**Kick-off: work-class underwater ROV, 3000 m**

A deep-water drilling contractor is setting up its own subsea crew, starting with one drillship. It needs a tethered work-class ROV to tend the wellhead: turn valves, run hydraulic tools and hold on in a current. The first vehicle must earn its keep at sea before more are ordered, and the crew will repair it on deck from a small store of spares. Plan for three a year.

**Work**
- Thrust: 700 kgf ahead, 600 sideways, 550 vertically.
- Payload: 170 kg, weighed in water.
- A seven-function arm that lifts 122 kg at full reach, at least 1.7 m from its base axis, and grips T-handles to ISO 13628-8.
- A five-function grabber that lifts 180 kg and reaches 1.1 m.
- Tool supply: 75 L/min at 180 bar through ISO 13628-8 type A hot stabs, which the arm must plug in itself.
- The pilot must see both arms' work and look astern. A propulsion fault must not cut off picture or telemetry.

**Limits**
- Stowed size: 3.3 m long, 1.9 m wide, 2.2 m high. Launch mass: 4.3 t at most.
- Sea water; -10 to 45 °C on deck.

**What the ship already has**
- An armoured umbilical, 35 mm across, with six power cores and single-mode fibre. It delivers 175 kW to the vehicle at 3300 V.
- A docking latch that closes on a neck 80 mm in diameter and 25 mm high, in a 100 mm round body.
- A deck crane, which must be able to lift the vehicle without its umbilical.

**Money and means**
We aim to sell the vehicle, without deck equipment, for about €2.4 million, so it should cost under €1.5 million to build. We have fabrication, machining and electronics shops, and regular suppliers of castings, forgings, mouldings, composites, coatings and subsea components.

# The design

**What sizes the vehicle**

The sea presses with 1025 × 9.81 × 3000 = 30.2 N/mm². I take 3800 kg as launch mass and double its weight for ship motion: 75 kN at the lift point. The arm's worst case is 122 kg held level at full reach.

**Sharing 175 kW**

1. **Electric thrusters, hydraulic arms and tools.** Seven 14 kW thrusters need 98 kW at their shafts. Through pumps and hydraulic motors, at about 65% efficiency, that takes 151 kW and leaves 24 for work. Direct electric drive, at about 90%, takes 109 kW. Hydraulics stay where force in a small space matters.

2. **Four level thrusters at 41°, three upright.** I expect 266 kgf from each level thruster and 233 from each upright one, estimates still to be tested.
   - Two thrusters along and two across would give 2 × 266 = 532 kgf each way, too little. Four vectored ones give 4 × 266 × cos 41° = 803 ahead and, with sin 41°, 698 sideways.
   - Two upright ones give at most 466. Three, canted 20°, give 3 × 233 × cos 20° = 657. The cant costs 6%, but sends the jets out by the stern and side windows, mostly clear of the floor.
   - A fourth would take another well of about 105 L, the size of each side one, from the foam.

**Floating high, working low**

3. **Foam above the deck, machinery below.** This makes the hull right itself. 2620 L of syntactic foam at 450 kg/m³ lift 0.575 kg per litre, about 1.5 t. One float would weigh nearly a tonne, so six modules lie round the lift column; the largest weighs 241 kg. Smaller blocks fill the gaps.

4. **Aluminium frame.** Tube of 70 × 70 × 10 weighs 6.5 kg/m and needs 7 L of foam per metre. Steel of 70 × 70 × 5 weighs 10.2 kg/m and needs 15 L. Foam costs money and room, so the frame is welded 6061-T6 tube with 5052 plate. Closed tubes have flood holes.

5. **Payload by removing lead.** Nine 24 kg weights of 2.2 L come off the floor: 9 × (24 − 2.2 × 1.025) = 196 kg in water.

6. **One lift column.** Two 20 mm plates run from floor to top. The stainless bullet, in which the umbilical is potted, drops through a block between them, and a fork in its slots carries the hull. The fork bears on 1070 mm²: 75 000 / 1070 = 70 N/mm². Four eyes serve the crane.

**Keeping the sea out**

7. **Thrusters full of oil.** Dry, the pod's wall at its strap grooves (186 over 164 mm) would see 2 × 30.2 × 93² / (93² − 82²) = 271 N/mm², with 6061 yielding at about 276, and a rotating seal would hold 300 bar. Compensated oil 0.2 bar above the sea removes both loads. A face seal meets the water, with an oil chamber and a lip seal behind it. A double-row angular-contact bearing takes thrust both ways. At 75 N·m the 25 mm propeller seat sees 24 N/mm² in torsion, before the keyway's effect.

8. **Four dry cans for electronics.** One can of twice the bore needs twice the wall, so it saves no metal and puts everything behind one leak. At the strap grooves (186 over 154 mm) the stress is 192 N/mm². That is too near yield for 6061, so the cans are 7075-T6. Port and starboard drives have separate cans.

9. **Picture and telemetry on their own winding.** The transformer feeds the 600 V thruster bus from one winding and the 24 V supplies from another. Five cameras and six lamps cover both arms, the bow and the stern.

**Arms that the price allows**

10. **Aluminium links in place of titanium.** This follows from the price. With the ram stalled at its best lever, the upper arm's two 15 mm flanks see about 57 N/mm² in bending and tension at the ram's pin, about half of what welded 6061 stands.

| Arm joint | Load from 122 kg | Available |
|---|---|---|
| Shoulder, level | 2170 N·m | 40.6 kN × 125 mm = 5090 N·m |
| Elbow | 1150 N·m | 1500 N·m |
| Wrist pitch | 580 N·m | 700 N·m |
| Wrist yaw | 420 N·m | 700 N·m |
| Slew bearing, tilt | 2310 N·m | 7400 N·m |

   The margins also carry the links' own weight, about 200 N·m at the elbow and 50 at the wrist's pitch. Lock valves hold every joint.

11. **Telescopic grabber.** A 305 mm stroke gives reach without an elbow. Its shoulder needs 2050 N·m; the ram gives 4800 with the boom level and 3880 with the boom at its lowest. An acetal guide with 1.2 mm of play carries the inner boom.

12. **Jaws.** A 26.4 kN piston closes the arm's parallel jaw through cranks, with at least 4.4 kN per finger before friction. Vees take the T-handle's bar and a groove clears its stem. Bronze blocks spread the drive pins' load to about 50 N/mm².

13. **Two oil circuits.** Tools bring in foreign oil, so they have their own pump, filter and reservoir. Each pump gives 30 cm³ × 2950 rpm = 88 L/min. Both at 207 bar make 61 kW, which a 75 kW motor drives. The stab panel turns 33° toward the arm and leans back 15°, so the wrist can enter along the bores.

**Skin and lines**

14. **Polypropylene side plates, 20 mm.** They are lighter than water. Slots that point to the middle of each side let them slide on their sleeves as they warm and cool, and the sleeves' 32 mm heads bear on the slots' sides. Only the slope rails, which hang on the plates, have round holes. The plates' lower edges lie 14 mm above the skids' soles, and their pocket backings end 13 mm below the top rails, so that both have room to grow.

15. **Lines.** Hoses pass the arms' joints in bights round their axes, up to the wrist motors, whose rotary unions feed the jaws; the grabber's wrist hoses stand in an arch that pays out the stroke. Each voltage has its own connector shell or key.

**Making three a year**

- Frame: sawn tube and plasma-cut plate, welded in a jig. No tooling that three hulls could not repay.
- Guards and brackets: mostly laser-cut, and bent where they need it. Side plates: laser-cut, two per side.
- Pods, caps, cans and ducts: turned. One thruster design serves seven places, and one can body serves four.
- Propellers: 21 a year with twisted blades, so investment cast in A356; the bore is finished by drilling, reaming and broaching.
- Arm links: mostly milled. The upper arm is bored and faced after welding.
- Bought: foam, motors, pumps, actuators, valves, connectors, cameras, lamps, sonar and compensators.

**Building and servicing**

1. Weld the frame; fit column foam, skids and anodes.
2. Build the thrusters on the bench and strap them into their saddles.
3. Wire each can's chassis to its cap, slide it in whole and fit the can.
4. Hang the junction boxes, then lower the foam.
5. Slide in hydraulics and transformer, then bay foam, belly foam and lead.
6. Build both arms on their porches.
7. Add guards, side plates, top and brow.
8. Drop in the bullet and screw on its fork; connect the lines, fill and bleed the oil, and trim in water.

Can caps have jacking holes, and the fork comes out from above.

**Against the brief**

The model does not yet include one change required below before release: it still has the rectifier in the power can.

- Thrust: to be tested; estimates are 803, 698 and 657 kgf. Going ahead or sideways, two level thrusters run in reverse, where their ducts work less well. The first two estimates leave that loss out: 700 ahead asks (700 / cos 41° − 2 × 266) / 2 = 198 kgf of each reversed one. Rising, all three upright ones run in reverse, and 550 asks 550 / (3 × cos 20°) = 195 kgf of each. Before release, a thruster has to be measured in reverse; if it gives less, its duct must be reshaped to work both ways. The canted aft thruster also pushes 233 × sin 20° = 80 kgf along the hull, which the level ones must cancel.
- Payload: 196 kg by calculation; to be confirmed in the trim tank.
- Arm: met, 122 kg at 1.93 m, with 1.7 asked. Grabber: met, 180 kg at 1.28 m, with 1.1 asked.
- T-handle grip: met by the jaw's shape, as its vees close on the 19 mm bar 3 mm before the fingers meet.
- Turning valves and holding on in a current: open. The arm's wrist turns with 170 N·m. The buyer must name the valves' torque and the current, whose drag then has to be set against the thrust and the grabber's hold.
- Tools: 75 L/min is met at the pump, which gives 88 before leakage. Pressure at the stab is to be tested; the pump gives 207 bar.
- Stab entry by the arm: to be tested.
- Views: met, with four cameras facing the arms' work and one astern.
- Propulsion fault: missed in part. Picture and telemetry outlive a fault beyond the rectifier's fuses. A short in the 440 V feeder or the rectifier would trip the transformer's breaker on deck and stop them too, so each phase of the 440 V winding, which carries 127 A, has a 160 A fuse in the tank. These fuses have to be tested under pressure to clear before the deck breaker trips or the 24 V supplies drop out. A leak in the power can stops picture and telemetry as well. Before release, the rectifier must move to the free fourth bay of the starboard drive can, where a leak would then stop all seven thrusters. That can's cap, wiring and heat, and the feeder's way to it, have to be worked out.
- Size: met, within 3.3 × 1.9 × 2.2 m. About 3.0 m long with the stowed arm's hoses, 1.65 m wide over screw heads, 1.96 m high over the bullet.
- Mass: met, 3800 kg rated against 4300. Neutral trim should come lower, at an estimated 3.4 t.
- Depth: to be tested. The ports weaken the can caps, so each can needs a pressure test.
- Sea water: to be tested. Ten zinc anodes protect the frame. Both jaws' crossheads are of unplated super duplex, as nickel-plated 420 stainless can pit where the sliding blocks wear the plating through. Their wear against the bronze has to be tested.
- -10 to 45 °C: not shown yet for the side plates; to be tested for the rest. Polypropylene moves up to 0.18 mm per metre and kelvin, and a welded backing joins the two plates of each side. The outermost screws lie 1.65 m from the middle. I take 80 °C for black plates in the sun, 60 K above the shop's 20: 0.18 × 1.65 × 60 = 18 mm. Frost of -10 °C asks 0.18 × 1.65 × 30 = 9 mm. Round 18 mm holes would give 2.5 mm each way; the slots give 19 and 9.5 there. At 84 °C they would be used up, so a plate's heat in the sun has to be measured before release, and the slots lengthened if it comes near. In the sun, the lower edges sink 0.18 × 0.861 × 60 = 9 mm of their 14, and the pocket backings rise 0.18 × 0.792 × 60 = 9 mm of their 13. Frost draws the slope rails and their guard 6 mm inward, with 8 mm to the foam and 10 to the corner guards.
- Power: missed with everything at full load, which would ask for about 192 kW. Seven thrusters alone would ask for 109 kW from a 100 kVA transformer, so the controller holds the thrusters to 90 kW together. With the other 83 kW at full load, that makes 173. Four thrusters and both pumps take about 146 kW.
- Umbilical, latch and crane: met, with a 36 mm bore, an 80 × 25 mm neck and four eyes. Should only two eyes carry the 75 kN, their 22 mm pins bear at 75 000 / (2 × 20 × 22) = 85 N/mm²; 5052-H32 yields at about 190.
- Spares: served by one thruster type and one can body.
- Cost: not costed; a priced parts list must show under €1.5 million before release. Aluminium links, stock tube and repeated units serve it.

One more trade-off: the arm joints keep their actuators' full travel, so only the controller keeps the arms off the hull.

design.py (build123d, millimetres) builds the pieces and their assembly, and ends with product, the parts list, where each made piece names the folder of its shop programs. Its other words: bodies: what moves as one, the first standing still; joins: how the copies of a body hold; joints: a tree, each at 0 in the pose drawn; stops: copies that meet at the end of a range; loops: pins that close a linkage; cables: drawn only; order: each copy with the way it comes from, and how far; show: about six seconds of the product at work; yearly: how many are made in a year; spec: the ratings, loads, sizes and flows of such a product; drives: what moves each axis; tools: tool points with their payload; balances: it walks, flies, swims or balances; tolerances: datums, sizes and fits that matter, by piece. Part 1 of 6:

FILE: design.py
"""Kasif 02, a 3000 m work-class ROV with seven electric thrusters, a seven-function arm and a five-function grabber.

x runs to starboard, y from the stern to the bow, z up from the skids. Sizes come first, then the pieces, then the
layout, which places each copy in the order of assembly. Screw holes are drawn from the screws of the layout.
"""
import math
from collections import defaultdict, namedtuple
from contextlib import contextmanager, nullcontext

from build123d import *


X, Y, Z = Vector(1, 0, 0), Vector(0, 1, 0), Vector(0, 0, 1)
HANDS = {-1: "Port", 1: "Starboard"}

# ---------------------------------------------------------------- hull
LENGTH, HEIGHT, HALF = 2940, 1750, 800  # HALF: to the inner face of a side plate
SIDE_T, SIDE_SEAM = 20, 1470  # each side is two plates, to fit the laser's table
SIDE_SLOT_W, SIDE_SLIDE = 19, (0.99, 1.004)  # the screws' slots point to the middle of a side; their ends, for sun and frost, as parts of a screw's way from it
STERN_TOP, SLOPE_END = 1530, 630
SLOPE = math.degrees(math.atan2(HEIGHT - STERN_TOP, SLOPE_END))
TUBE, TUBE_WALL, TUBE_R = 70, 10, 3  # square tube of the frame
INNER = HALF - TUBE
FLOOD_D, FLOOD_AT = 10, 30  # holes near the ends of tubes that are welded shut
STERN_Y, MID_Y, FORE_Y = 65, 1065, 1835  # middles of the cross members
BASE_Z, BASE_H, BASE_END = 100, 100, 2300
CROSS_Z, SKID, SKID_SCREWS = 95, (120, 2200), (220, 850, 1480, 2100)
CROSS_Y = (400, 730, MID_Y, 1450, FORE_Y)
FLOOR, FLOOR_T, FLOOR_END = 150, 20, 2200
DECK_Z, DECK_END, AFT_RAIL_END = 945, 2192, 1430  # the deck rail is open at the side thruster's well
DECK_LOW, DECK_TOP = DECK_Z - TUBE / 2, DECK_Z + TUBE / 2
STRINGER_X, MID_STRINGER_X, WELL_BEAM_Y = 250, 388, 392
BOW_POST, BOW_POST_FOOT, BOW_POST_LEAN = 25, 2285, 8
PIERCE_D, PIERCE_PITCH = 42, 70  # the row of holes in posts and rails
RAIL_T, RAIL_END = 8, 2650
UPRIGHT_W, UPRIGHT_T, UPRIGHT_Y, FORE_UPRIGHT_Y, FORE_UPRIGHT_LEAN = 60, 25, 1110, 2140, 23  # posts of the roof, behind the side plates' columns of screws
UPRIGHT_REBATE, FORE_UPRIGHT_REBATE = 550, 745  # along each post, where it steps back for a pocket's backing and the top rail
HANGER_T, DECK_PLATE_T, BULKHEAD_T, BULKHEAD_HALF = 12, 20, 20, 330
LIFT_Y, LIFT_Z, LIFT_GAP, LIFT_T, LIFT_BLOCK = 1290, 1610, 140, 20, (90, 50)  # the block's reach before the bullet, and its thickness
LIFT_AFT, LIFT_TOP, EYE_D, EYE_Y, EYE_Z = MID_Y + TUBE / 2, 1730, 25, 80, 1695  # four eyes for 4.75 t shackles
BULLET_D, BULLET_BORE, BULLET_H, BULLET_NECK, POTTING_CONE = 100, 36, 345, (80, 140, 165), (70, 110)  # the neck, by which a docking latch holds it: diameter, from, to
BULLET_FLATS, BULLET_COLLAR, FORK, FORK_SCREW = 74, 25, (130, 70, 150, 20), (51, 45)  # the fork: width, reach aft and forward, thickness
PORCH_T, PORCH_X, PORCH_END, OUTRIGGER_X = 20, 262, 2500, (297, 693)
TRAY_HALF, TRAY_LONG, TRAY_Z, TRAY_T, TRAY_H = 240, 340, 70, 6, (170, 110)
GUARD_T, TOP_T, BROW_T = 6, 10, 8
BROW_AFT, BROW_KNEE, BROW_NOSE, BROW_DROP = 2370, 2660, 255, 8
BROW_RIB, BROW_RIB_Y, BROW_RIB_PITCH = (2 * INNER - 10, 60, 15), 2640, 100  # length, depth and thickness; its holes and screws take turns
BUMPER_D, BUMPER_WALL, TIE_D, TIE_Z = 50, 4, 20, 1285
MAST_Y, MAST_Z, MAST_PAD, MAST_PAD_SCREW, STAND_Z = 2435, 1190, (240, 96), (60, 25), 330
TIE_AT = (MAST_Y + (TUBE + TIE_D) / 2, TIE_Z)  # it lies on the mast's face
TIE_CLAMP, TIE_CLAMP_Z, TIE_CLAMP_GAP, TIE_SCREW = (TUBE, 130, 30), 1320, 0.2, (18, 55)  # width, height and thickness; the screws draw the gap shut
STAY_T, STAY_FLANGE = 10, 48

SIDE_OUTLINE = [(0, STERN_TOP, 10), (0, 930, 30), (24, 870, 30), (24, 300, 30), (5, 240, 30), (5, 50, 30), (55, 14, 30), (2235, 14, 30), (2295, 70, 30), (2305, 150, 30),
                (2195, 930, 60), (2200, 990, 40), (2325, 1170, 60), (2450, 1220, 40), (2508, 1268, 40), (2508, 1420, 60), (2580, 1500, 60), (2660, 1556, 60),
                (2900, 1655, 20), (LENGTH, 1675, 15), (LENGTH, 1720, 15), (2650, 1765, 60), (2486, 1765, 60), (2340, HEIGHT, 60), (SLOPE_END, HEIGHT, 20)]
SIDE_WINDOWS = [[(990, 175, 20), (990, 865, 40), (885, 945, 40), (360, 945, 40), (205, 895, 30), (165, 270, 40), (230, 175, 40)],
                [(1120, 175, 40), (1120, 870, 40), (1230, 935, 40), (1422, 940, 40), (1410, 1465, 95), (1780, 1465, 95), (1825, 1005, 60), (1875, 485, 40), (1735, 175, 20)],
                [(1880, 315, 8), (1905, 175, 8), (1810, 175, 8)]]
SIDE_POCKETS = [[(2310, 1658, 35), (2290, 1560, 40), (2018, 1658, 6)], [(1690, 1658, 12), (1665, 1575, 12), (1425, 1658, 6)], [(1090, 1658, 12), (1060, 1570, 12), (831, 1658, 6)]]
GILL_W, GILL_RISE = 44, 20  # slanted slots: (y, z) of the forward end, y of the after end
GILLS = [(2245, 1500, 1895), (2215, 1395, 1845), (2150, 1305, 1860), (2090, 1220, 1875), (2030, 1140, 1890), (1980, 1065, 1900),
         *[(1310 + 11 * k, 1565 - 90 * k, y) for k, y in enumerate((1205, 1175, 1170, 1175, 1190, 1215, 1260))],
         (940, 1530, 640), (950, 1440, 520), (960, 1352, 400), (970, 1264, 700), (635, 1385, 280), (960, 1180, 750), (405, 1383, 165), (920, 1108, 735), (237, 1357, 95),
         (905, 1028, 650), (190, 1290, 95), (675, 1030, 430), (190, 1208, 95), (438, 1033, 95), (205, 1033, 95)]
FOOT_GILL_W = 22
FOOT_GILLS = [(2135, 890, 2120), (2150, 785, 2118), (2162, 692, 2108), (2178, 595, 2095), (2195, 500, 2095), (2203, 425, 2082), (2210, 350, 2068), (2220, 285, 2060), (2226, 225, 2056)]
BROW_SLOT_W = 18  # level slots: z, y from, y to
BROW_SLOTS = [(1698, 2865, 2777), (1698, 2735, 2650), (1662, 2783, 2690), (1662, 2646, 2575), (1626, 2710, 2665), (1626, 2622, 2530), (1585, 2617, 2550), (1585, 2510, 2485),
              (1541, 2570, 2465), (1500, 2535, 2462), (1462, 2492, 2462)]
SKID_SLOT_W, SKID_SLOTS = 30, [(88, 140, 470), (88, 715, 1045), (88, 1260, 1580), (88, 1770, 2020)]
BACKING_T, BACKING = 6, [(20, 1667, 5), (-5, 1535, 25), (-310, 1646, 8), (-310, 1667, 5)]  # floors a pocket, which is cut through, and has room to rise under the top rail

GUARD_OUTLINE = [(0, 258), (280, 262, 20), (515, 495, 20), (INNER, 495), (INNER, 415), (610, 415, 10), (610, 258, 10), (INNER, 258), (INNER, 185), (610, 185, 10),
                 (515, 105, 10), (468, 52, 25), (405, 105, 10), (60, 105, 10), (0, 50)]
GUARD_SLOT_W, GUARD_RISE, GUARD_LEG = 20, 41, 62
GUARD_SLOTS = [(25, 190, 65), (25, 137, 128), (95, 135, 205), (165, 135, 315), (255, 135, 410), (345, 135, 520), (440, 135, 545), (345, 285, 541), (470, 325, 541)]
SLOPE_LONG = 660
SLOPE_WELL = [(240, 40, 30), (215, 330, 150), (90, 600, 20)]
SLOPE_WINDOWS = [[(455, 60, 12), (700, 60, 12), (620, 600, 12), (270, 600, 12)], [(724, 300, 5), (724, 600, 5), (670, 600, 5)]]
SLOPE_SLOTS = [((x, 70), (x - 0.34 * run, 70 + run)) for x, run in ((300, 120), (338, 230), (376, 310), (414, 380))]
TOP_OUTLINE = [(210, 815, 20), (360, 1060, 20), (360, 1400, 20), (315, 1520, 60), (315, 1680, 40), (175, 1875, 20)]
TOP_WINDOW, TOP_SCREWS = (945, 1620), [(175, 880), (280, 1050), (280, 1230), (262, 1625), (175, 1800)]
TOP_HOLE_D, TOP_HOLES = 30, (860, 1810)
TOP_SLOTS = [((230, 930), (165, 1040)), ((215, 1080), (165, 1160)), ((325, 1100), (290, 1160)), ((250, 1135), (165, 1280)), ((325, 1260), (255, 1380)), ((235, 1265), (165, 1385)),
             ((320, 1375), (290, 1425)), ((235, 1412), (165, 1530)), ((270, 1460), (190, 1595)), ((230, 1660), (200, 1715)), ((80, 1665), (45, 1725)), ((110, 1720), (50, 1825)),
             ((140, 860), (90, 890))]
BROW_OUTLINE = [(240, BROW_AFT, 20), (400, 2590, 20), (HALF, 2590, 5)]
BOW_PLATE = [(310, 1335, 12), (755, 1335, 12), (755, 1600, 12), (260, 1600, 12)]
BOW_SCREWS = [(335, 1370), (725, 1370), (725, 1565), (300, 1565), (530, 1470)]

# ---------------------------------------------------------------- buoyancy
FOAM_R, FOAM_DENSITY = 14, 0.45  # g/cm3 of syntactic foam with its yellow coat
FOAM_IN, FOAM_OUT, FOAM_TOP, FOAM_AFT, FOAM_BOW = 115, 788, 1738, 30, 2455
FOAM_SEAMS, FOAM_GAP = (630, 1152), 6
FOAM_CHEEK = ((FOAM_IN, 2270), (215, FOAM_BOW))  # the slant by which the channel opens at the bow
BOND_LINES, BOND_LINE = (1075, 1100), (4, 2)  # seams across the stern: their heights, width and depth
FOAM_CHIN = [(2185, DECK_TOP), (2300, 1170), (2420, 1225), (FOAM_BOW, 1280)]
WELL_R, WELL_FLARE, SIDE_WELL = 185, 14, (560, 1608)
LIFTING_RECESS, STERN_INSERTS = ((230, 790), 50, 25), [(335, 1050), (335, 1415)]  # place, diameter and depth; x and z
FOAM_STEP = 55  # how far a module reaches down between the deck's beams over a thruster's plate; elsewhere it fills their depth
KEEL_HALF, KEEL_TOP, KEEL_Y, COLUMN_Y = 110, 1675, ((460, 1095), (1805, 2240)), (1390, 1795)  # blocks in the channel between the floats
BAY_FOAM_L, BAY_FOAM_W, BAY_FOAM_H, BAY_FOAM_X, BAY_FOAM_Z = (280, 365), 255, 360, 95, 545  # blocks on the bulkheads, beside the lift column
BAY_FOAM_SCREWS = [(135, 715), (200, 835), (220, 655)]  # x and z
BELLY_L, BELLY_W, BELLY_T, BELLY_X, BELLY_SCREW, BELLY_GRIP = 680, (255, 310), 65, 385, 195, 45
TRIM, TRIM_SCREW, TRIM_GRIP = (80, 250, 110), 80, 85  # lead that is taken off the floor for payload
TRIM_AT = [(510, 1050, Y), (510, 1145, Y), (-510, 1145, Y), (680, 1200, X), (680, 1560, X), (-680, 1805, X), (510, 1850, Y), (-510, 1850, Y), (0, 1980, X)]  # x, y and the way of its width

# ---------------------------------------------------------------- thrusters; z = 0 is the pod's front face, the propeller lies toward +z
VECTOR, HUB_X, HUB_Y, LEVEL_Z = 41, 408, (116, 2234), 640  # horizontal thrusters: angle, tips of the hubs, height
CANT, AFT_DUCT_TOP, SIDE_DUCT_TOP = 20, (0, 290, 1500), (530, SIDE_WELL[1], 1470)  # vertical thrusters: their tails lean out, so that the jets pass stern and side windows
MAST_PLATE, MAST_RIB_T, MAST_RIB_AT = (160, 200), 15, 30
POD_D, POD_L, POD_BORE, POD_SEAT, POD_SEAT_L, CAP_PCD = 190, 220, 160, 164, 40, 177
STRAP_SEAT_D, STRAP_SEAT_W, POD_STRAPS = 186, 26, (-30, -190)
RIB_W, RIB_PITCH, RIB_DEEP, RIBS = 4, 8, 4, 14
FLANGE_T, SPIGOT_L, NOSE_D, NOSE_END, TAIL_D, TAIL_END = 14, 14, 76, 100, 120, -290
CORD, GROOVE_W, GROOVE_DEEP = 3, 4, 2.3  # O-rings
STACK, STATOR_BORE, WINDING, ROTOR_D, ROTOR_SEAT = (-180, -40), 112, 22, 109, 40
THRUST_BEARING, THRUST_Z = (30, 62, 23.8), 40  # 3206
TAIL_BEARING, TAIL_Z = (25, 52, 15), -252  # 6205
RESOLVER, RESOLVER_Z = (20, 48, 16), -271
FACE_SEAL, SHAFT_SEAL, SEAL_Z = (30, 52, 12), (30, 47, 7), 74  # a face seal meets the sea; behind it lie a chamber of compensated oil and a lip seal
Key = namedtuple("Key", "wide high long sunk z")  # DIN 6885; sunk: the depth of the shaft's keyway
PROP_SEAT, PROP_KEY, ROTOR_KEY, HUB_KEYWAY = 25, Key(8, 7, 56, 4, 134), Key(12, 8, 56, 5, sum(STACK) / 2), 3.3
HUB_Z, BLADE_Z, PROP_R, BLADES, BLADE_WRAP = (102, 168), (118, 162), 135, 4, 56
BLADE_THICK, BLADE_TIP_T = (6, 11, 14, 15, 14, 11, 6), 3.5  # along the shaft, at the root from leading to trailing edge, and at the tip
CONE_TIP, LEAD_R, RESOLVER_WAY = 212, 42, 30
OIL_TUBE_AT, OIL_TUBE_R, NOSE_PORT_Z, TAIL_PORT_Z = 30, 110, 85, 22  # the tube that joins the chamber between the seals to the tail
NOSE_NECK, MOTOR_BLEED_Z = 62, 68.5
DUCT_Z, DUCT_BORE, DUCT_D, STRUT_Z, STRUT_T, STRUT_RING_T, STRUT_PLAY = (70, 210), 274, 310, 99, 10, 8, 0.4
SADDLE_T, SADDLE_HALF, SADDLE_FOOT, SADDLE_DROP, SADDLE_LOW = 20, 128, 80, 14, 125
SADDLE_TALL = DECK_LOW - DECK_PLATE_T - LEVEL_Z
SADDLE_WEB_T, SADDLE_WEB_TOP = 10, -68  # two webs tie a thruster's saddles together against its thrust
STRAP_T, STRAP_W, STRAP_SCREW, SADDLE_SCREW = 3, 25, 114, 55

# ---------------------------------------------------------------- pressure cans, tanks and hydraulics
CAN_L, CAN_BORE, CAN_SEAT, CAN_PCD, CAN_STRAP, LID_T, LID_SPIGOT, PLUG_R = 440, 154, 156, 174, 140, 28, 18, 48
DRIVE_CAN, MID_CAN_X, MID_CAN_Y = (130, 700), -392, (1340, 1640)
CHASSIS_D, CHASSIS_T, CHASSIS_SLOT, CHASSIS_Z, CHASSIS_NOTCH = 149.5, 24, 104, (12, CAN_L - 2 * LID_SPIGOT), 45  # z from the blind cap's inner face
CHASSIS_FOOT, FOOT_SCREW, PAD_T, PAD_ARC, PAD_Z = (32, 25, 20), 27, 3, 84, (20, 370)
CONTROL_PLUGS, VALVE_PLUGS, VALVE_FEED, PLUG_H = [(52, y) for y in (-33, -17, -1, 17, 33)], [(24 * k, 20) for k in range(-2, 3)], (0, -19), 8
MODULE, MODULE_EAR, MODULE_Z, PROBE_PLUG, CONTACTOR_PLUG, PROBE = (90, 42, 130), 4, (100, 270), (-56, -18), (-56, 25), (16, 75, 3)
CONTROL_BOARD, VALVE_BOARD, BOARD_T, BOARD_EDGE, STANDOFF = (130, 100), (150, 56), 1.6, 5, 8
TANK_AT, TANK, TANK_T, TANK_RIM, TANK_RIM_T = (450, 720), (400, 520, 290), 6, 26, 12
TANK_FLOOR, TANK_LID = 20, 15
CORE = (330, 420, 250)
HPU_X, HPU_Y, HPU_D, HPU_L, HPU_AXIS, BELL_L = -510, 480, 290, 510, 160, 90
PUMP, PUMP_PCD, PUMP_PILOT, PUMP_SHAFT, BELL_PCD, BELL_FACE = (120, 165), 146, 101.6, 25.4, 250, 32  # SAE J744 B-B, two bolts
BIG_COMP_AT, BIG_COMP_AXIS, BIG_COMP_L, BIG_COMP_SENSOR = {"tool": (-60, 1000), "arm": (455, 1790)}, 195, 472, 588
BIG_COMP_FOOT, COMPENSATOR_SIZES, COMP_EAR, LEVEL_SOCKET = 198, {"Compensator": (170, 190), "Tank compensator": (220, 290)}, 17, 35
MANIFOLD, PACK_AT, STATIONS, STATION_PITCH, VALVE_Y = (260, 150, 85), (500, 2010), 5, 42, 35
PORT_DEEP = {"A": 18, "P": 34, "B": 50, "T": 67}
CAVITY, LEAD_IN = [(18.5, 21.5), (17.5, 40), (16.5, 53.5), (15.5, 74)], 30  # diameter and depth of each step, so that no seal is pushed over a cross hole
PORT_DRILLED, WORK_DRILL, GALLERY_DRILL = 15.5, 6, 11
PACK_COVER_H, PACK_WALL, PACK_EAR = 72, 16, 26
PLUG_OUT, PLUG_IN, FITTING_OUT, MAIN_OUT, SUCTION_OUT, TUBE_OUT = 36, 14, 24, 33, 45, 18  # how far connectors and hose fittings stand out
PORT_PITCH = 26  # of M14 fittings side by side, so that a socket goes over each
GASKET_T, GASKET_GAP = 2, 1.6  # as cut and as squeezed
JUNCTION, JUNCTION_WALL, JUNCTION_FLOOR, JUNCTION_AT, PANE_T = (330, 170, 85), 20, 25, (1235, 700), 15
JUNCTION_PITCH, JUNCTION_PORT_Z, BOW_BOX_Y = 60, 50, 2000
PANEL_AT, PANEL_TURN, PANEL_LEAN = (-355, 2315), 33, 15  # it is turned toward the arm and leans back, so that the wrist brings a stab in along the bores
PANEL, PANEL_T, PANEL_X, GAUGE_Y, STAB_Y, STAB_SCREW = (180, 265), 25, 42, 240, 155, 41
STAB_D, STAB_FLANGE, STAB_PORT = 56, 12, (48, -50)  # its port: above the bore, and behind the panel

# ---------------------------------------------------------------- arms; in a link, y runs along it, z is its back and x its joint's axis
ARM_AT, GRABBER_AT = (480, 2375), (-600, 2375)
SLEW_H, SLEW_D, SLEW_FOOT, SLEW_FLANGE, SLEW_PCD, TURRET_D, TURRET_T, TURRET_DOWEL = 85, 196, 250, 18, 224, 180, 20, 76
SHOULDER = Vector(0, 120, 175)  # from the foot of the slew actuator
RAM_FOOT = SHOULDER + Vector(0, 65, -113)
CHEEK_IN, CHEEK_T, LINK_IN, LINK_T, POCKET_DEEP, WEB_T = 36, 20, 58, 15, 7, 15
PIN_D, PIN_HEAD, PIN_GROOVE, BUSH, BUSH_PLAY = 32, 40, (30.3, 1.6), (32, 36, 44, 21.5, 1.5), 0.2
RAM_BORE, RAM_ROD, RAM_EYE, PISTON_L, RAM_BOTTOM = 50, 28, 50, 25, 28
UPPER_ARM, FOREARM, KNUCKLE = 850, 480, 135
ARM_LIFT, ARM_LIFTS, ARM_LUG = 75, (-30, 90), (520, 0)  # as stowed; range above level; the ram's upper pin
ELBOW_FOLD, ELBOW_FOLDS = -158, (-160, 110)
UPPER_BACK, UPPER_WEB, UPPER_WEB_T, UPPER_BELLY, BELLY_SHEET = 70, (110, 720), 8, [(140, -2), (500, 28), (720, 28)], 6  # the belly closes the box above ram and folded forearm
Vane = namedtuple("Vane", "outside wide flange chamber shaft vane hub span circle screw dowels")  # a cartridge: housing, chamber with its vane's length, the shaft's hubs and their screws, the flange's dowels
ELBOW_VANE, WRIST_VANE = Vane(126, 110, 156, 110, 44, 68, 96, 117, 72, (10, 30), 6), Vane(100, 82, 130, 86, 34, 50, 76, 86, 58, (8, 20), 2)
VANE_FLANGE_T, VANE_PLAY, SHIM_T, PORT_WAY, FACED, ELBOW_FACE = 8, 0.04, 0.5, 32, 1, 788  # the faces that take a shaft are milled after welding
FOREARM_W, FORK_GAP, FORK_R, ELBOW_R, KNUCKLE_R = 110, WRIST_VANE.span + 2 * SHIM_T, 50, ELBOW_VANE.flange / 2, WRIST_VANE.flange / 2
ELBOW_RELIEF = 16  # the end of the forearm's bore that the cutter doesn't reach from the flange's side
VALVE_BAY, BAY_W, BAY_DEEP, BAY_COVER_T = (160, 390), 76, 80, 20
SERVO_BLOCK, SERVO_AT, SERVO_PITCH, SERVO_PORT, SERVO_H = (66, 170, 14), 300, 33, 22, 38
YOKE_T, YOKE_REACH = 12, 70
WRIST_D, WRIST_L, WRIST_FLANGE, WRIST_PCD, WRIST_PLATE_T, SPINDLE_T = 106, 105, 140, 124, 20, 10
PALM_D, PALM_T, PALM_SCREW, PALM_IN, PALM_CHEEK_T = 110, 12, (41, 15), 19, 10
DOWEL, HOUSING_DOWEL, JAW_PIN = (10, 24), (8, 20), 12
LINK_PIN_L, BLADE_PIN_L, PALM_PIN_L = 35, 55, 60
JAW_BUSH, JAW_BUSH_FREE, SLIDE_BLOCK, SLIDE_PLAY = 14, (12.12, 14.05), 18, 0.1  # every pivot of the jaws has a bush, and each drive pin a block
TIGHT, RUNNING = ({d: round(d + play, 2) for d in (DOWEL[0], HOUSING_DOWEL[0], JAW_PIN)} for play in (-0.03, 0.03))  # reamed holes for each size of dowel
FINGER_T, JAW_LINK_T, JAW_LINK_R = 20, 8, 11
CRANK_AT, GUIDE_AT, JAW_LINK, CRANK_ARM = (44, 46), (70, 34), 60, 22
FINGER_L, PAD_W, PAD_FROM, VEE_AT, VEE_DEEP, STEM_GROOVE = 78, 44, 14, 38, 12, (20, 9)  # for the 19 mm bar and stem of a T-handle, ISO 13628-8
JAW_OPEN, JAW_SWING = 0, (-10, 41)
CRANK_SET = sum(JAW_SWING) / 2
CLAW_AT, CLAW_ARM, CLAW_HUB, CLAW_THROAT, CLAW_OPEN, CLAW_SWING, CLAW_STAYS = (64, 58), 42, 20, 18, 36, (0, 64), [(-14, 44), (-30, 90)]
CLAW_HOOK = [(-4, 104, 60), (-74, 162, 80), (-149, 177, 4), (-156, 168, 3), (-106, 133, 30), (-56, 90, 6), (-67, 60, 8)]  # out along its back, and in by tip, knee, vee and heel
GRABBER_LIFT, GRABBER_LIFTS, GRABBER_LUG = 80, (-15, 90), (430, -80)
BOOM_END, BOOM_AXIS, BOOM_TUBE, BOOM_WALL, BOOM_START, BOOM_STROKE, GUIDE_L = 545, 30, 90, 6, 85, 305, 160
GUIDE_WAY = BOOM_TUBE + 1.2  # room for the extruded tube's tolerance and paint, and for the guide to shrink in the cold
BOOM_BULKHEAD_T, BOOM_FLANGE, BOOM_SCREW, BOOM_PORT = 25, (72, 60, 24), (25, 19), 14  # four screws stand round the cylinder's two face seals

# ---------------------------------------------------------------- cameras and lamps
ROTATOR_D, ROTATOR_L, ROTATOR_OUT, CAMERA_D, CAMERA_L, LAMP = 70, 100, 109, 70, 170, (150, 70, 50)
BROW_BRACKET, BROW_BRACKET_Y, BROW_AIM, BROW_SEAT = (100, 40, 130), 70, 27, 100  # width, foot and leg; its bend on the brow; its angle; the unit's place on the leg
BRACKET_T, BRACKET_W, TILT_DROP, CAMERA_DROP = 4, 60, 55, 50
PAN_BEHIND, LAMP_AHEAD, STERN_TILT_AT, STERN_LAMP_AT, SONAR_AT = 90, 85, (-165, 150), (-400, 140), (-420, 1400)

# ---------------------------------------------------------------- materials and finishes
ALLOY, SHEET_ALLOY, STAINLESS, ACETAL = "aluminium 6061-T6", "aluminium 5052-H32", "stainless steel 316", "acetal (POM)"
DEEP_ALLOY, RUBBER = "aluminium 7075-T6", "rubber NBR"
DUPLEX = "duplex stainless steel"  # super duplex 1.4410
BARE, STEEL, BLACK, GREY = "aluminium", "stainless steel", "#1c1c1e paint", "#8c8a82 paint"
BLACK_PLASTIC, YELLOW = "#262628 plastic", "#f5a800 plastic"
# Screw, thickness and the hole under it; a side plate's holes are drawn out to slots, in which it slides on its sleeves.
WASHERS = {"Small washer": (6, 1.6, 6.6), "Washer": (8, 1.6, 9), "Headed sleeve": (8, 2, 18)}
CLEARANCE = {3: 3.4, 4: 4.5, 6: 6.6, 8: 9, 10: 11, 12: 13.5}
PITCH = {3: 0.5, 4: 0.7, 6: 1, 8: 1.25, 10: 1.5, 12: 1.75, 14: 1.5, 16: 1.5, 20: 1.5, 25: 1.5, 27: 2, 32: 1.5, 48: 2}  # ports from M14 are fine, ISO 9974: their seals bear on a machined face

PIECES, PLACES, HOLES = {}, defaultdict(list), defaultdict(list)
Bore = namedtuple("Bore", "at way d depth thread countersink", defaults=(0, 0))  # thread: the length that is tapped


def title(make):
    return make.__name__.removeprefix("make_").replace("_", " ").capitalize()


def made(material, finish, **more):
    """Lists a piece that the shop makes."""
    def listed(make):
        PIECES[title(make)] = {"folder": make.__name__.removeprefix("make_"), "material": material, "finish": finish, **more}
        return make
    return listed


def bought(name, material, finish, grams=None, **more):
    """Lists a piece that is bought."""
    def listed(make):
        PIECES[title(make)] = {"bought": name, "material": material, "finish": finish, **({"grams": grams} if grams else {}), **more}
        return make
    return listed


def male(d, length):
    return [{"male": True, "d": d, "pitch": PITCH[d], "from": [0, 0, 0], "to": [0, 0, -length]}]


# ================================================================ features
def polar(r, angle):
    return r * math.cos(math.radians(angle)), r * math.sin(math.radians(angle))


def circle_of(count, diameter, z, start=0):
    return [(*polar(diameter / 2, start + 360 * k / count), z) for k in range(count)]


def flipped(points):
    return [(-p[0], *p[1:]) for p in reversed(points)]


def both_sides(half):
    """A whole outline from its right half."""
    return [*half, *(p for p in flipped(half) if p[0])]


def outline(points):
    """A sketch through corners (u, v), or (u, v, radius) where they are rounded."""
    if sum(a[0] * b[1] - a[1] * b[0] for a, b in zip(points, [*points[1:], points[0]])) < 0:
        points = points[::-1]
    with BuildSketch() as sketch:
        Polygon(*[p[:2] for p in points], align=None)
        for u, v, *radius in points:
            if radius:
                fillet(sketch.vertices().sort_by_distance((u, v, 0))[0], radius[0])
    return sketch.sketch


def slot(start, end, width):
    run = Vector(*end) - Vector(*start)
    with BuildSketch() as sketch:
        with Locations(Vector(*start) + run / 2):
            SlotCenterToCenter(run.length, width, rotation=math.degrees(math.atan2(run.Y, run.X)))
    return sketch.sketch


def disc(diameter, at=(0, 0)):
    with BuildSketch() as sketch:
        with Locations(at):
            Circle(diameter / 2)
    return sketch.sketch


def hexagon(flats):
    with BuildSketch() as sketch:
        RegularPolygon(flats / 2, 6, major_radius=False)
    return sketch.sketch


def oblong(u0, u1, v0, v1, radius=None):
    return outline([(u, v, radius) if radius else (u, v) for u, v in ((u0, v0), (u1, v0), (u1, v1), (u0, v1))])


def centred(wide, long, radius=None):
    return oblong(-wide / 2, wide / 2, -long / 2, long / 2, radius)


def rod(at, way, diameter, length, mode=Mode.ADD):
    add(Solid.make_cylinder(diameter / 2, length, Plane(origin=at, z_dir=way)), mode=mode)


def block(x, y, z, mode=Mode.ADD):
    add(Solid.make_box(x[1] - x[0], y[1] - y[0], z[1] - z[0], Plane((x[0], y[0], z[0]))), mode=mode)


def spin(profile, mode=Mode.ADD):
    """Revolves (radius, z) corners about z."""
    revolve(Plane.XZ * outline(profile), Axis.Z, mode=mode)


def grooves(radius, deep, width, middles):
    """Corners of square grooves in a cylinder, in rising z."""
    return [corner for z in sorted(middles) for corner in ((radius, z - width / 2), (radius - deep, z - width / 2), (radius - deep, z + width / 2), (radius, z + width / 2))]


def screw_holes(piece):
    """The holes that the layout's screws and fittings ask of this piece."""
    drills = []
    for hole in HOLES[piece]:
        along = Plane(origin=hole.at, z_dir=hole.way)
        drills.append(Solid.make_cylinder(hole.d / 2, hole.thread or hole.depth, along))
        if 0 < hole.thread < hole.depth:
            drills[-1] = drills[-1].fuse(Solid.make_cylinder((hole.d - PITCH[hole.d]) / 2, hole.depth, along))
        if hole.countersink:
            drills[-1] = drills[-1].fuse(Solid.make_cone(hole.countersink / 2, hole.d / 2, (hole.countersink - hole.d) / 2, along))
    if drills:
        add(drills, mode=Mode.SUBTRACT)


def plate(piece, shape, thickness, cutouts=()):
    """A flat piece from z = 0 up."""
    with BuildPart() as part:
        with BuildSketch():
            add(shape)
            if cutouts:
                add(list(cutouts), mode=Mode.SUBTRACT)
        extrude(amount=thickness)
        screw_holes(piece)
    return part.part


def turned(piece, profile):
    with BuildPart() as part:
        spin(profile)
        screw_holes(piece)
    return part.part


def ring(bore, outside, width):
    with BuildPart() as part:
        Cylinder(outside / 2, width, align=(Align.CENTER, Align.CENTER, Align.MIN))
        Hole(bore / 2)
    return part.part


def flat_gasket(piece, shape, opening):
    return plate(piece, shape, GASKET_T, [opening])


def tube(piece, length, high=TUBE, wide=TUBE, corner=TUBE_R, wall=TUBE_WALL):
    """Square tube along x from 0."""
    with BuildPart() as part:
        with BuildSketch(Plane.YZ):
            RectangleRounded(wide, high, corner)
            if corner > wall:
                RectangleRounded(wide - 2 * wall, high - 2 * wall, corner - wall, mode=Mode.SUBTRACT)
            else:
                Rectangle(wide - 2 * wall, high - 2 * wall, mode=Mode.SUBTRACT)
        extrude(amount=length)
        screw_holes(piece)
    return part.part


def angle_bar(piece, length, leg=TUBE, wall=RAIL_T):
    """Equal angle along x from 0, its heel on the axis and its legs along y and z."""
    with BuildPart() as part:
        extrude(Plane.YZ * outline([(0, 0), (leg, 0), (leg, wall), (wall, wall), (wall, leg), (0, leg)]), length, dir=X)
        screw_holes(piece)
    return part.part


def folded(path, thickness, radius):
    """The section of a sheet that is bent at the corners of path; the metal lies to the left of it."""
    points = [Vector(*p) for p in path]
    ways = [(b - a).normalized() for a, b in zip(points, points[1:])]
    left = [Z.cross(way) for way in ways]
    near, far = [path[0]], [tuple(points[0] + left[0] * thickness)[:2]]
    for point, a, b in zip(points[1:], left, left[1:]):
        inward = a.cross(b).Z > 0
        near.append((point.X, point.Y, radius + thickness * inward))
        far.append((*tuple(point + (a + b) * thickness / (1 + a.dot(b)))[:2], radius + thickness * (not inward)))
    return outline([*near, path[-1], tuple(points[-1] + left[-1] * thickness)[:2], *far[::-1]])


# ================================================================ frame: welded aluminium; each tube floods by an open end or by holes
BASE_RAIL_L, DECK_RAIL_L = BASE_END - STERN_Y - TUBE / 2, AFT_RAIL_END - STERN_Y - TUBE / 2
CLOSED = {"Cross member": 2 * INNER, "Bow beam": 2 * INNER, "Deck beam": 2 * INNER, "Aft stringer": MID_Y - STERN_Y - TUBE, "Mid stringer": FORE_Y - MID_Y - TUBE,
          "Fore stringer": DECK_END - FORE_Y - 1.5 * TUBE, "Well beam": 2 * STRINGER_X - TUBE, "Side well beam": INNER - MID_STRINGER_X - TUBE / 2,
          "Camera stand": STAND_Z - FLOOR + FLOOR_T}  # lengths of the tubes that are welded shut
STERN_POST_Z, SKID_H = CROSS_Z + TUBE / 2, BASE_Z - BASE_H / 2


def closed_tube(piece):
    return tube(piece, CLOSED[piece])


@made(ALLOY, BARE)
def make_port_base_rail():
    return tube("Port base rail", BASE_RAIL_L, BASE_H)


@made(ALLOY, BARE)
def make_starboard_base_rail():
    return tube("Starboard base rail", BASE_RAIL_L, BASE_H)


@made(ALLOY, BARE)
def make_stern_beam():
    return tube("Stern beam", 2 * HALF)


@made(ALLOY, BARE)
def make_cross_member():
    return closed_tube("Cross member")


@made(ALLOY, BARE)
def make_bow_beam():
    return closed_tube("Bow beam")


@made(ALLOY, BARE)
def make_outrigger():
    return tube("Outrigger", PORCH_END - BASE_END)


@made(ALLOY, BARE)
def make_stern_post():
    return tube("Stern post", DECK_LOW - STERN_POST_Z)


@made(ALLOY, BARE)
def make_mid_post():
    return tube("Mid post", DECK_LOW - FLOOR)


@made(ALLOY, BARE)
def make_bow_post():
    """Flat bar that leans aft; x runs along it, and its ends are level as it stands."""
    long, mitre = (DECK_LOW - FLOOR) / math.cos(math.radians(BOW_POST_LEAN)), BOW_POST / 2 * math.tan(math.radians(BOW_POST_LEAN))
    with BuildPart() as part:
        extrude(outline([(-mitre, -BOW_POST / 2), (long - mitre, -BOW_POST / 2), (long + mitre, BOW_POST / 2), (mitre, BOW_POST / 2)]), TUBE / 2, both=True)
        screw_holes("Bow post")
    return part.part


@made(ALLOY, BARE)
def make_port_deck_rail():
    return tube("Port deck rail", DECK_RAIL_L)


@made(ALLOY, BARE)
def make_starboard_deck_rail():
    return tube("Starboard deck rail", DECK_RAIL_L)


@made(ALLOY, BARE)
def make_fore_deck_rail():
    return tube("Fore deck rail", DECK_END - FORE_Y + TUBE / 2)


@made(ALLOY, BARE)
def make_port_transom():
    return tube("Port transom", HALF - STRINGER_X + TUBE / 2)


@made(ALLOY, BARE)
def make_starboard_transom():
    return tube("Starboard transom", HALF - STRINGER_X + TUBE / 2)


@made(ALLOY, BARE)
def make_deck_beam():
    return closed_tube("Deck beam")


@made(ALLOY, BARE)
def make_aft_stringer():
    return closed_tube("Aft stringer")


@made(ALLOY, BARE)
def make_mid_stringer():
    return closed_tube("Mid stringer")


@made(ALLOY, BARE)
def make_fore_stringer():
    return closed_tube("Fore stringer")


@made(ALLOY, BARE)
def make_well_beam():
    return closed_tube("Well beam")


@made(ALLOY, BARE)
def make_side_well_beam():
    return closed_tube("Side well beam")


@made(ALLOY, BARE)
def make_bow_deck_beam():
    return tube("Bow deck beam", INNER - STRINGER_X + TUBE / 2)


@made(ALLOY, BARE)
def make_camera_stand():
    return closed_tube("Camera stand")


FLOOR_WINDOWS = [(150, 330, 140, 340), (-330, -150, 140, 340), (-660, -380, 140, 340), (-35, 35, 540, 680), (-35, 35, 780, 880)]
LOG_Y, LOG_D, LOG_PCD = 240, 190, 216


@made("HDPE", BLACK_PLASTIC)
def make_skid():
    """Along x from 0, under a base rail."""
    with BuildPart() as part:
        block((0, SKID[1] - SKID[0]), (-TUBE / 2, TUBE / 2), (-SKID_H / 2, SKID_H / 2))
        screw_holes("Skid")
    return part.part


@made(SHEET_ALLOY, BARE)
def make_floor_plate():
    drains = [oblong(*window, 30) for window in FLOOR_WINDOWS]
    return plate("Floor plate", oblong(-INNER + 5, INNER - 5, STERN_Y + TUBE / 2, FLOOR_END, 10), FLOOR_T, [*drains, disc(LOG_D - 20, (0, LOG_Y))])


@made(SHEET_ALLOY, BARE)
def make_arm_porch():
    return plate("Arm porch", outline([(PORCH_X, FLOOR_END + 5, 10), (INNER - 2, FLOOR_END + 5, 10), (INNER - 2, PORCH_END, 30), (PORCH_X, PORCH_END, 30)]), PORCH_T)


@made(SHEET_ALLOY, BARE)
def make_grabber_porch():
    shape = outline([(-PORCH_X, FLOOR_END + 5, 10), (2 - INNER, FLOOR_END + 5, 10), (2 - INNER, PORCH_END, 30), (-PORCH_X, PORCH_END, 30)])
    windows = [(-338, 2310, 8), (-430, 2310, 8), (-350, 2430, 8)], [(-375, 2475, 8), (-480, 2475, 8), (-440, 2385, 8)]
    return plate("Grabber porch", shape, PORCH_T, [outline(window) for window in windows])


@made(SHEET_ALLOY, BARE)
def make_bulkhead():
    """Ties deck to floor at each end of the lift column; x across, y up."""
    shape = outline(both_sides([(BULKHEAD_HALF, FLOOR), (BULKHEAD_HALF, 700, 40), (200, DECK_LOW)]))
    arches = [outline([(110, 200, 20), (280, 200, 20), (280, 560, 60), (110, 660, 40)]), disc(70, (150, 800)), disc(50, (215, 735)), disc(44, (268, 670))]
    return plate("Bulkhead", shape, BULKHEAD_T, [*arches, *(mirror(arch, Plane.YZ) for arch in arches), slot((0, 280), (0, 800), 90)])


@made(SHEET_ALLOY, BARE)
def make_lift_plate():
    """x runs fore and aft, y up."""
    aft, fore = LIFT_AFT, FORE_Y - TUBE / 2
    shape = outline([(aft, FLOOR), (fore, FLOOR), (fore, 1030, 40), (LIFT_Y + EYE_Y + 45, LIFT_TOP, 40), (aft, LIFT_TOP, 30)])
    windows = [oblong(aft + 90, fore - 90, 240, 560, 50), oblong(aft + 90, fore - 90, 640, 920, 50), outline([(aft + 90, 1010, 40), (fore - 110, 1010, 40), (LIFT_Y + 30, 1530, 50), (aft + 90, 1530, 50)])]
    return plate("Lift plate", shape, LIFT_T, windows)


@made(SHEET_ALLOY, BARE)
def make_lift_web():
    """Joins the lift plates' after legs into a channel, which takes a side lead down into deck beam and bulkhead; x across, y up."""
    return plate("Lift web", oblong(-LIFT_GAP / 2, LIFT_GAP / 2, DECK_LOW - 60, LIFT_Z + LIFT_BLOCK[1]), LIFT_T)


def lift_block_outline():
    return oblong(LIFT_AFT + LIFT_T - LIFT_Y, LIFT_BLOCK[0], -LIFT_GAP / 2, LIFT_GAP / 2)


@made(ALLOY, BARE)
def make_lift_block():
    return plate("Lift block", lift_block_outline(), LIFT_BLOCK[1], [disc(BULLET_D + 0.5)])


FORK_SLOT = FORK[3] + 1
BULLET_END = -FORK_SLOT - BULLET_COLLAR
BULLET_PROFILE = [(POTTING_CONE[0] / 2, BULLET_END), (BULLET_D / 2 - 2, BULLET_END), (BULLET_D / 2, BULLET_END + 3),
                  *grooves(BULLET_D / 2, (BULLET_D - BULLET_NECK[0]) / 2, BULLET_NECK[2] - BULLET_NECK[1], [sum(BULLET_NECK[1:]) / 2]), (BULLET_D / 2, BULLET_NECK[2] + 10),
                  (23, BULLET_H), (BULLET_BORE / 2, BULLET_H), (BULLET_BORE / 2, BULLET_END + POTTING_CONE[1])]


def fork_slot():
    return Plane.YZ * oblong(-BULLET_D / 2, BULLET_D / 2, 0.5 - FORK_SLOT, 0.5, 8)


@made(STAINLESS, STEEL)
def make_umbilical_bullet():
    """The umbilical's armour is splayed and potted in the cone. It drops through the lift block, and its collar lifts the vehicle by the fork."""
    with BuildPart() as part:
        spin(BULLET_PROFILE)
        for side in (-1, 1):
            extrude(Pos(side * BULLET_FLATS / 2, 0, 0) * fork_slot(), BULLET_D, dir=X * side, mode=Mode.SUBTRACT)
    return part.part


@made(STAINLESS, STEEL)
def make_bullet_fork():
    """Slides into the bullet's slots under the lift block; it is unscrewed and drawn from above, through the top plate's window."""
    (wide, aft, fore, thick), gap = FORK, BULLET_FLATS / 2 + 1
    shape = outline(both_sides([(gap, BULLET_D / 2 + 1, 20), (gap, 10 - aft), (gap + 5, -aft), (wide / 2, -aft, 5), (wide / 2, fore, 20)]))
    return plate("Bullet fork", shape, thick, [slot((-30, fore - 30), (30, fore - 30), 30)])


@made(SHEET_ALLOY, BARE)
def make_thruster_plate():
    """Under the deck; x outboard, y = 0 amid the saddles."""
    return plate("Thruster plate", oblong(STRINGER_X - 15, HALF - 20, -135, 135, 15), DECK_PLATE_T, [oblong(320, 460, -80, 80, 30)])


@made(SHEET_ALLOY, BARE)
def make_can_plate():
    return plate("Can plate", oblong(-STRINGER_X - 15, STRINGER_X + 15, -CAN_STRAP - 30, CAN_STRAP + 30, 15), DECK_PLATE_T, [oblong(-170, 170, -90, 90, 30)])


@made(SHEET_ALLOY, BARE)
def make_junction_plate():
    """Under the fore stringers."""
    return plate("Junction plate", centred(2 * STRINGER_X - TUBE + 30, 250, 15), HANGER_T)


PANEL_TOE = PANEL_T * math.tan(math.radians(PANEL_LEAN))


def panel_outline():
    return outline(both_sides([(PANEL[0] / 2, -PANEL_TOE), (PANEL[0] / 2, PANEL[1], 30)]))


@made(ALLOY, BLACK)
def make_gauge_panel():
    """Its foot is bevelled to its lean. The gauges stand on its top edge and look up at the main camera."""
    with BuildPart() as part:
        add(plate("Gauge panel", panel_outline(), PANEL_T, [disc(STAB_D + 1, (s * PANEL_X, STAB_Y)) for s in (-1, 1)]))
        extrude(Plane.YZ * outline([(0, 0), (-PANEL_TOE, 0), (-PANEL_TOE, PANEL_T)]), PANEL[0], both=True, mode=Mode.SUBTRACT)
    return part.part


@made(SHEET_ALLOY, BARE)
def make_stern_shelf():
    """Carries the stern camera and lamp."""
    return plate("Stern shelf", oblong(STERN_LAMP_AT[0] - 70, STERN_TILT_AT[0] + 40, STERN_Y, 200, 15), HANGER_T)


def thruster_mast(piece, out, duct_top):
    """One of two ribs that stand astride a deck beam; x runs out from the beam's middle and y up."""
    up, back, half = Vector(*polar(1, 90 + CANT)), Vector(*polar(1, 180 + CANT)), TUBE / 2
    middle = Vector(out, duct_top - DECK_Z) - up * (DUCT_Z[1] + POD_L / 2) + back * (SADDLE_LOW + HANGER_T)
    low, high = (middle + up * s * MAST_PLATE[1] / 2 for s in (-1, 1))
    corners = [(-half, half), (half, half), (half, -half), (half + 25, -half, 10), tuple(low)[:2], tuple(high)[:2], (*tuple(high + back * 25)[:2], 10)]
    return plate(piece, outline(corners), MAST_RIB_T)


@made(SHEET_ALLOY, BLACK)
def make_aft_mast():
    return thruster_mast("Aft mast", WELL_BEAM_Y - AFT_DUCT_TOP[1], AFT_DUCT_TOP[2])


@made(SHEET_ALLOY, BLACK)
def make_side_mast():
    return thruster_mast("Side mast", SIDE_DUCT_TOP[0] - MID_STRINGER_X, SIDE_DUCT_TOP[2])


@made(SHEET_ALLOY, BLACK)
def make_mast_plate():
    return plate("Mast plate", centred(*MAST_PLATE, 8), HANGER_T)


@made(SHEET_ALLOY, BARE)
def make_tool_tray():
    """Open on top, low at the front; the corners are open and drain it."""
    radius, reach = 1.5 * TRAY_T, 2.5 * TRAY_T
    with BuildPart() as part:
        across = folded([(-TRAY_HALF, TRAY_H[0]), (-TRAY_HALF, 0), (TRAY_HALF, 0), (TRAY_HALF, TRAY_H[0])], TRAY_T, radius)
        extrude(Plane.XZ.offset(-reach - 2) * across, TRAY_LONG - 2 * reach - 4, dir=Y)
        extrude(Plane.YZ * outline([(120, TRAY_H[0]), (TRAY_LONG, TRAY_H[1]), (TRAY_LONG, TRAY_H[0])]), TRAY_HALF, both=True, mode=Mode.SUBTRACT)
        along = folded([(0, TRAY_H[0]), (0, 0), (TRAY_LONG, 0), (TRAY_LONG, TRAY_H[1])], TRAY_T, radius)
        extrude(Plane.YZ * along, TRAY_HALF - reach - 2, both=True)
        screw_holes("Tool tray")
    return part.part


# ================================================================ side plates, rails and guards
def rising(y, z, end, angle):
    return (y, z), (end, z + abs(end - y) * math.tan(math.radians(angle)))


def side_plate(piece, start, end):
    """x runs from stern to bow, y up."""
    with BuildSketch() as shape:
        add(outline(SIDE_OUTLINE))
        add([outline(window) for window in SIDE_WINDOWS + SIDE_POCKETS], mode=Mode.SUBTRACT)
        add([slot(*rising(*gill, GILL_RISE), GILL_W) for gill in GILLS], mode=Mode.SUBTRACT)
        add([slot(*rising(*gill, GILL_RISE), FOOT_GILL_W) for gill in FOOT_GILLS], mode=Mode.SUBTRACT)
        add([slot((a, z), (b, z), BROW_SLOT_W) for z, a, b in BROW_SLOTS], mode=Mode.SUBTRACT)
        add([slot((a, z), (b, z), SKID_SLOT_W) for z, a, b in SKID_SLOTS], mode=Mode.SUBTRACT)
        add(oblong(start, end, -10, HEIGHT + 50), mode=Mode.INTERSECT)
    middle = Vector(SIDE_SEAM, HEIGHT / 2)
    ways = [Vector(*hole.at[:2]) - middle for hole in HOLES[piece] if hole.at[0] > SLOPE_END or hole.at[1] < STERN_TOP]  # the slope rails hang on round holes
    return plate(piece, shape.sketch, SIDE_T, [slot(*(tuple(middle + way * part)[:2] for part in SIDE_SLIDE), SIDE_SLOT_W) for way in ways])


@made("PP", BLACK_PLASTIC)
def make_aft_side_plate():
    return side_plate("Aft side plate", -10, SIDE_SEAM - 0.5)


@made("PP", BLACK_PLASTIC)
def make_fore_side_plate():
    return side_plate("Fore side plate", SIDE_SEAM + 0.5, LENGTH + 10)


@made("PP", BLACK_PLASTIC)
def make_pocket_backing():
    return plate("Pocket backing", outline(BACKING), BACKING_T)


UPRIGHT_H = HEIGHT - RAIL_T - DECK_TOP


def upright_rebate(lean, rebate):
    return oblong(rebate, UPRIGHT_H / math.cos(math.radians(lean)) + UPRIGHT_W / 2, -UPRIGHT_W / 2 - 12, UPRIGHT_W / 2 + 12, 10)


def upright(piece, lean, rebate):
    """Flat bar along x, its ends level as it stands; the side plate bears on z = UPRIGHT_T / 2."""
    long, mitre, half = UPRIGHT_H / math.cos(math.radians(lean)), UPRIGHT_W / 2 * math.tan(math.radians(lean)), UPRIGHT_W / 2
    with BuildPart() as part:
        extrude(outline([(-mitre, -half), (long - mitre, -half), (long + mitre, half), (mitre, half)]), UPRIGHT_T / 2, both=True)
        extrude(Pos(0, 0, UPRIGHT_T / 2 - RAIL_T) * upright_rebate(lean, rebate), RAIL_T, mode=Mode.SUBTRACT)
        screw_holes(piece)
    return part.part


@made(ALLOY, BLACK)
def make_upright():
    return upright("Upright", 0, UPRIGHT_REBATE)


@made(ALLOY, BLACK)
def make_port_fore_upright():
    return upright("Port fore upright", FORE_UPRIGHT_LEAN, FORE_UPRIGHT_REBATE)


@made(ALLOY, BLACK)
def make_starboard_fore_upright():
    return upright("Starboard fore upright", -FORE_UPRIGHT_LEAN, FORE_UPRIGHT_REBATE)


TOP_RAIL_L, SLOPE_RAIL, UPPER_POST_Z = RAIL_END - SLOPE_END - 5, (45, 640), (DECK_LOW + 2, 1516)


@made(ALLOY, BARE)
def make_port_top_rail():
    return angle_bar("Port top rail", TOP_RAIL_L)


@made(ALLOY, BARE)
def make_starboard_top_rail():
    return angle_bar("Starboard top rail", TOP_RAIL_L)


@made(ALLOY, BLACK)
def make_port_slope_rail():
    return angle_bar("Port slope rail", SLOPE_RAIL[1] - SLOPE_RAIL[0])


@made(ALLOY, BLACK)
def make_starboard_slope_rail():
    return angle_bar("Starboard slope rail", SLOPE_RAIL[1] - SLOPE_RAIL[0])


CORNER_T, PIERCE_X = 20, HALF - TUBE / 2 - 3


@made(SHEET_ALLOY, BLACK)
def make_corner_guard():
    """The pierced strip that covers the stern corner of the foam; x across, y up."""
    holes = [disc(PIERCE_D, (PIERCE_X, 1032 + PIERCE_PITCH * k)) for k in range(7)]
    return plate("Corner guard", oblong(INNER, HALF, *UPPER_POST_Z, 3), CORNER_T, holes)

@made(SHEET_ALLOY, "#b4b6b8 paint")
def make_stern_guard():
    """x across, z up; four tabs are bent forward onto the posts."""
    with BuildSketch() as face:
        add(outline(both_sides(GUARD_OUTLINE)))
        for gill in GUARD_SLOTS:
            ends = rising(*gill, GUARD_RISE)
            add([slot(*ends, GUARD_SLOT_W), slot(*flipped(ends), GUARD_SLOT_W)], mode=Mode.SUBTRACT)
    with BuildPart() as part:
        extrude(folded([(-INNER, GUARD_LEG), (-INNER, 0), (INNER, 0), (INNER, GUARD_LEG)], GUARD_T, 1.5 * GUARD_T), 600, dir=Z)
        extrude(Plane.XZ * face.sketch, GUARD_LEG, dir=Y, mode=Mode.INTERSECT)
        screw_holes("Stern guard")
    return part.part


@made(SHEET_ALLOY, BLACK)
def make_slope_guard():
    """x across, y up the slope."""
    windows = [outline(side) for window in SLOPE_WINDOWS for side in (window, flipped(window))]
    slots = [slot(*side, 18) for ends in SLOPE_SLOTS for side in (ends, flipped(ends))]
    return plate("Slope guard", oblong(-HALF + 1, HALF - 1, 0, SLOPE_LONG, 5), GUARD_T, [outline(both_sides(SLOPE_WELL)), *windows, *slots])


@made(SHEET_ALLOY, BLACK)
def make_top_bar():
    return plate("Top bar", oblong(-HALF, HALF, 0, 60, 5), TOP_T)


@made(SHEET_ALLOY, "#3a3a3c paint")
def make_top_plate():
    slots = [slot(*side, 18) for ends in TOP_SLOTS for side in (ends, flipped(ends))]
    return plate("Top plate", outline(both_sides(TOP_OUTLINE)), TOP_T, [oblong(-FOAM_IN, FOAM_IN, *TOP_WINDOW, 12), *slots, *(disc(TOP_HOLE_D, (0, y)) for y in TOP_HOLES)])


@made(SHEET_ALLOY, BLACK)
def make_brow_plate():
    """z = 0 is its underside; the nose droops toward the bumper."""
    nose = polar(BROW_NOSE, -BROW_DROP)
    tongue = [((200 + 50 * k, 2585), (200 + 50 * k - 0.73 * run, 2585 - run)) for k, run in enumerate((60, 120, 150, 170))]
    tongue += [((x, 2612), (x + 25, 2622)) for x in range(470, 681, 70)]
    droop = [((330 + 70 * k, 60), (385 + 70 * k, 110)) for k in range(6)]
    with BuildPart() as part:
        extrude(Plane.YZ * folded([(BROW_AFT, 0), (BROW_KNEE, 0), (BROW_KNEE + nose[0], nose[1])], BROW_T, 2 * BROW_T), HALF, both=True)
        extrude(outline(both_sides([*BROW_OUTLINE, (HALF, LENGTH)])), 60, both=True, mode=Mode.INTERSECT)
        for ends in tongue:
            extrude([slot(*side, 20).face() for side in (ends, flipped(ends))], BROW_T, both=True, mode=Mode.SUBTRACT)
        for ends in droop:
            extrude([(BROW_FRONT * slot(*side, 20)).face() for side in (ends, flipped(ends))], BROW_T + 1, both=True, mode=Mode.SUBTRACT)
        screw_holes("Brow plate")
    return part.part


BROW_FRONT = Pos(0, BROW_KNEE, 0) * Rot(-BROW_DROP, 0, 0)


def brow_rib_screws():
    return [BROW_RIB_PITCH * k for k in range(-6, 7, 2)]


@made(SHEET_ALLOY, BLACK)
def make_brow_rib():
    """Stands on edge under the brow's knee; x across, y up from the brow's underside."""
    long, deep, thick = BROW_RIB
    holes = [disc(deep / 2, (BROW_RIB_PITCH * (k + 0.5), -deep / 2)) for k in range(-7, 7)]
    return plate("Brow rib", oblong(-long / 2, long / 2, -deep, 0, 3), thick, holes)


@made(SHEET_ALLOY, BLACK)
def make_brow_bracket():
    """Hangs under the brow from its bend at the origin, and aims a lamp or camera down past the bumper at the arms' work."""
    wide, foot, leg = BROW_BRACKET
    with BuildPart() as part:
        extrude(Plane.YZ * folded([polar(leg, -BROW_AIM), (0, 0), (-foot, 0)], BRACKET_T, BRACKET_T), wide / 2, both=True)
        screw_holes("Brow bracket")
    return part.part


@made(ALLOY, BLACK)
def make_bumper():
    return plate("Bumper", disc(BUMPER_D), 2 * HALF - 2 * BUMPER_WALL, [disc(BUMPER_D - 2 * BUMPER_WALL)])


BUMPER_PLUG_PROFILE = [(0, 0), (BUMPER_D / 2, 0), (BUMPER_D / 2, BUMPER_WALL), (BUMPER_D / 2 - BUMPER_WALL - 0.2, BUMPER_WALL), (BUMPER_D / 2 - BUMPER_WALL - 0.2, 19), (BUMPER_D / 2 - BUMPER_WALL - 1.2, 20), (0, 20)]


@made(ALLOY, BLACK)
def make_bumper_plug():
    return turned("Bumper plug", BUMPER_PLUG_PROFILE)


@made(STAINLESS, STEEL)
def make_tie_bar():
    return plate("Tie bar", disc(TIE_D), 2 * HALF)


@made(ALLOY, BLACK)
def make_camera_mast():
    return tube("Camera mast", HEIGHT - TOP_T - MAST_Z)


@made(SHEET_ALLOY, BLACK)
def make_mast_pad():
    """Hangs the mast from the brow."""
    return plate("Mast pad", centred(*MAST_PAD, 10), TOP_T)


STAY_Y, CHEEK_WAY = MAST_Y - TUBE / 2, (Vector(FOAM_CHEEK[1]) - Vector(FOAM_CHEEK[0])).normalized()
STAY_KNEE = Vector(FOAM_CHEEK[0]) + CHEEK_WAY * (STAY_Y - STAY_T - FOAM_CHEEK[0][1]) / CHEEK_WAY.Y


@made(SHEET_ALLOY, BLACK)
def make_mast_stay():
    """Spans the channel behind the mast, and holds it to both floats just above the camera."""
    half = [tuple(at)[:2] for at in (STAY_KNEE, STAY_KNEE + CHEEK_WAY * (STAY_T + STAY_FLANGE))]
    with BuildPart() as part:
        extrude(folded([*flipped(half), *half], STAY_T, 1.5 * STAY_T), TIE_CLAMP[1] / 2, both=True)
        screw_holes("Mast stay")
    return part.part


def tie_groove():
    return oblong(-TUBE, TUBE, TIE_Z - TIE_CLAMP_Z - TIE_D / 2 - 0.1, TIE_Z - TIE_CLAMP_Z + TIE_D / 2 + 0.1, 8)


def tie_window():
    return oblong(-25, 25, -15, 42, 8)


@made(ALLOY, BARE)
def make_tie_bar_clamp():
    """A frame whose groove presses the tie bar to the mast; x across, y up, z = 0 is its outer face."""
    wide, high, thick = TIE_CLAMP
    with BuildPart() as part:
        extrude(centred(wide, high, 4), thick)
        extrude(tie_window(), thick, mode=Mode.SUBTRACT)
        extrude(Pos(0, 0, thick) * tie_groove(), TIE_D - TIE_CLAMP_GAP, dir=-Z, mode=Mode.SUBTRACT)
        screw_holes("Tie bar clamp")
    return part.part


@made(SHEET_ALLOY, BLACK)
def make_camera_foot():
    """Closes the end of mast or stand but for a drain, and carries the pan rotator behind it and a lamp before it."""
    return plate("Camera foot", oblong(-45, 45, -PAN_BEHIND - 40, LAMP_AHEAD + 30, 10), TOP_T, [disc(20)])


@made("PP", BLACK_PLASTIC)
def make_port_bow_plate():
    return plate("Port bow plate", outline(flipped(BOW_PLATE)), TOP_T)


@made("PP", BLACK_PLASTIC)
def make_starboard_bow_plate():
    return plate("Starboard bow plate", outline(BOW_PLATE), TOP_T)
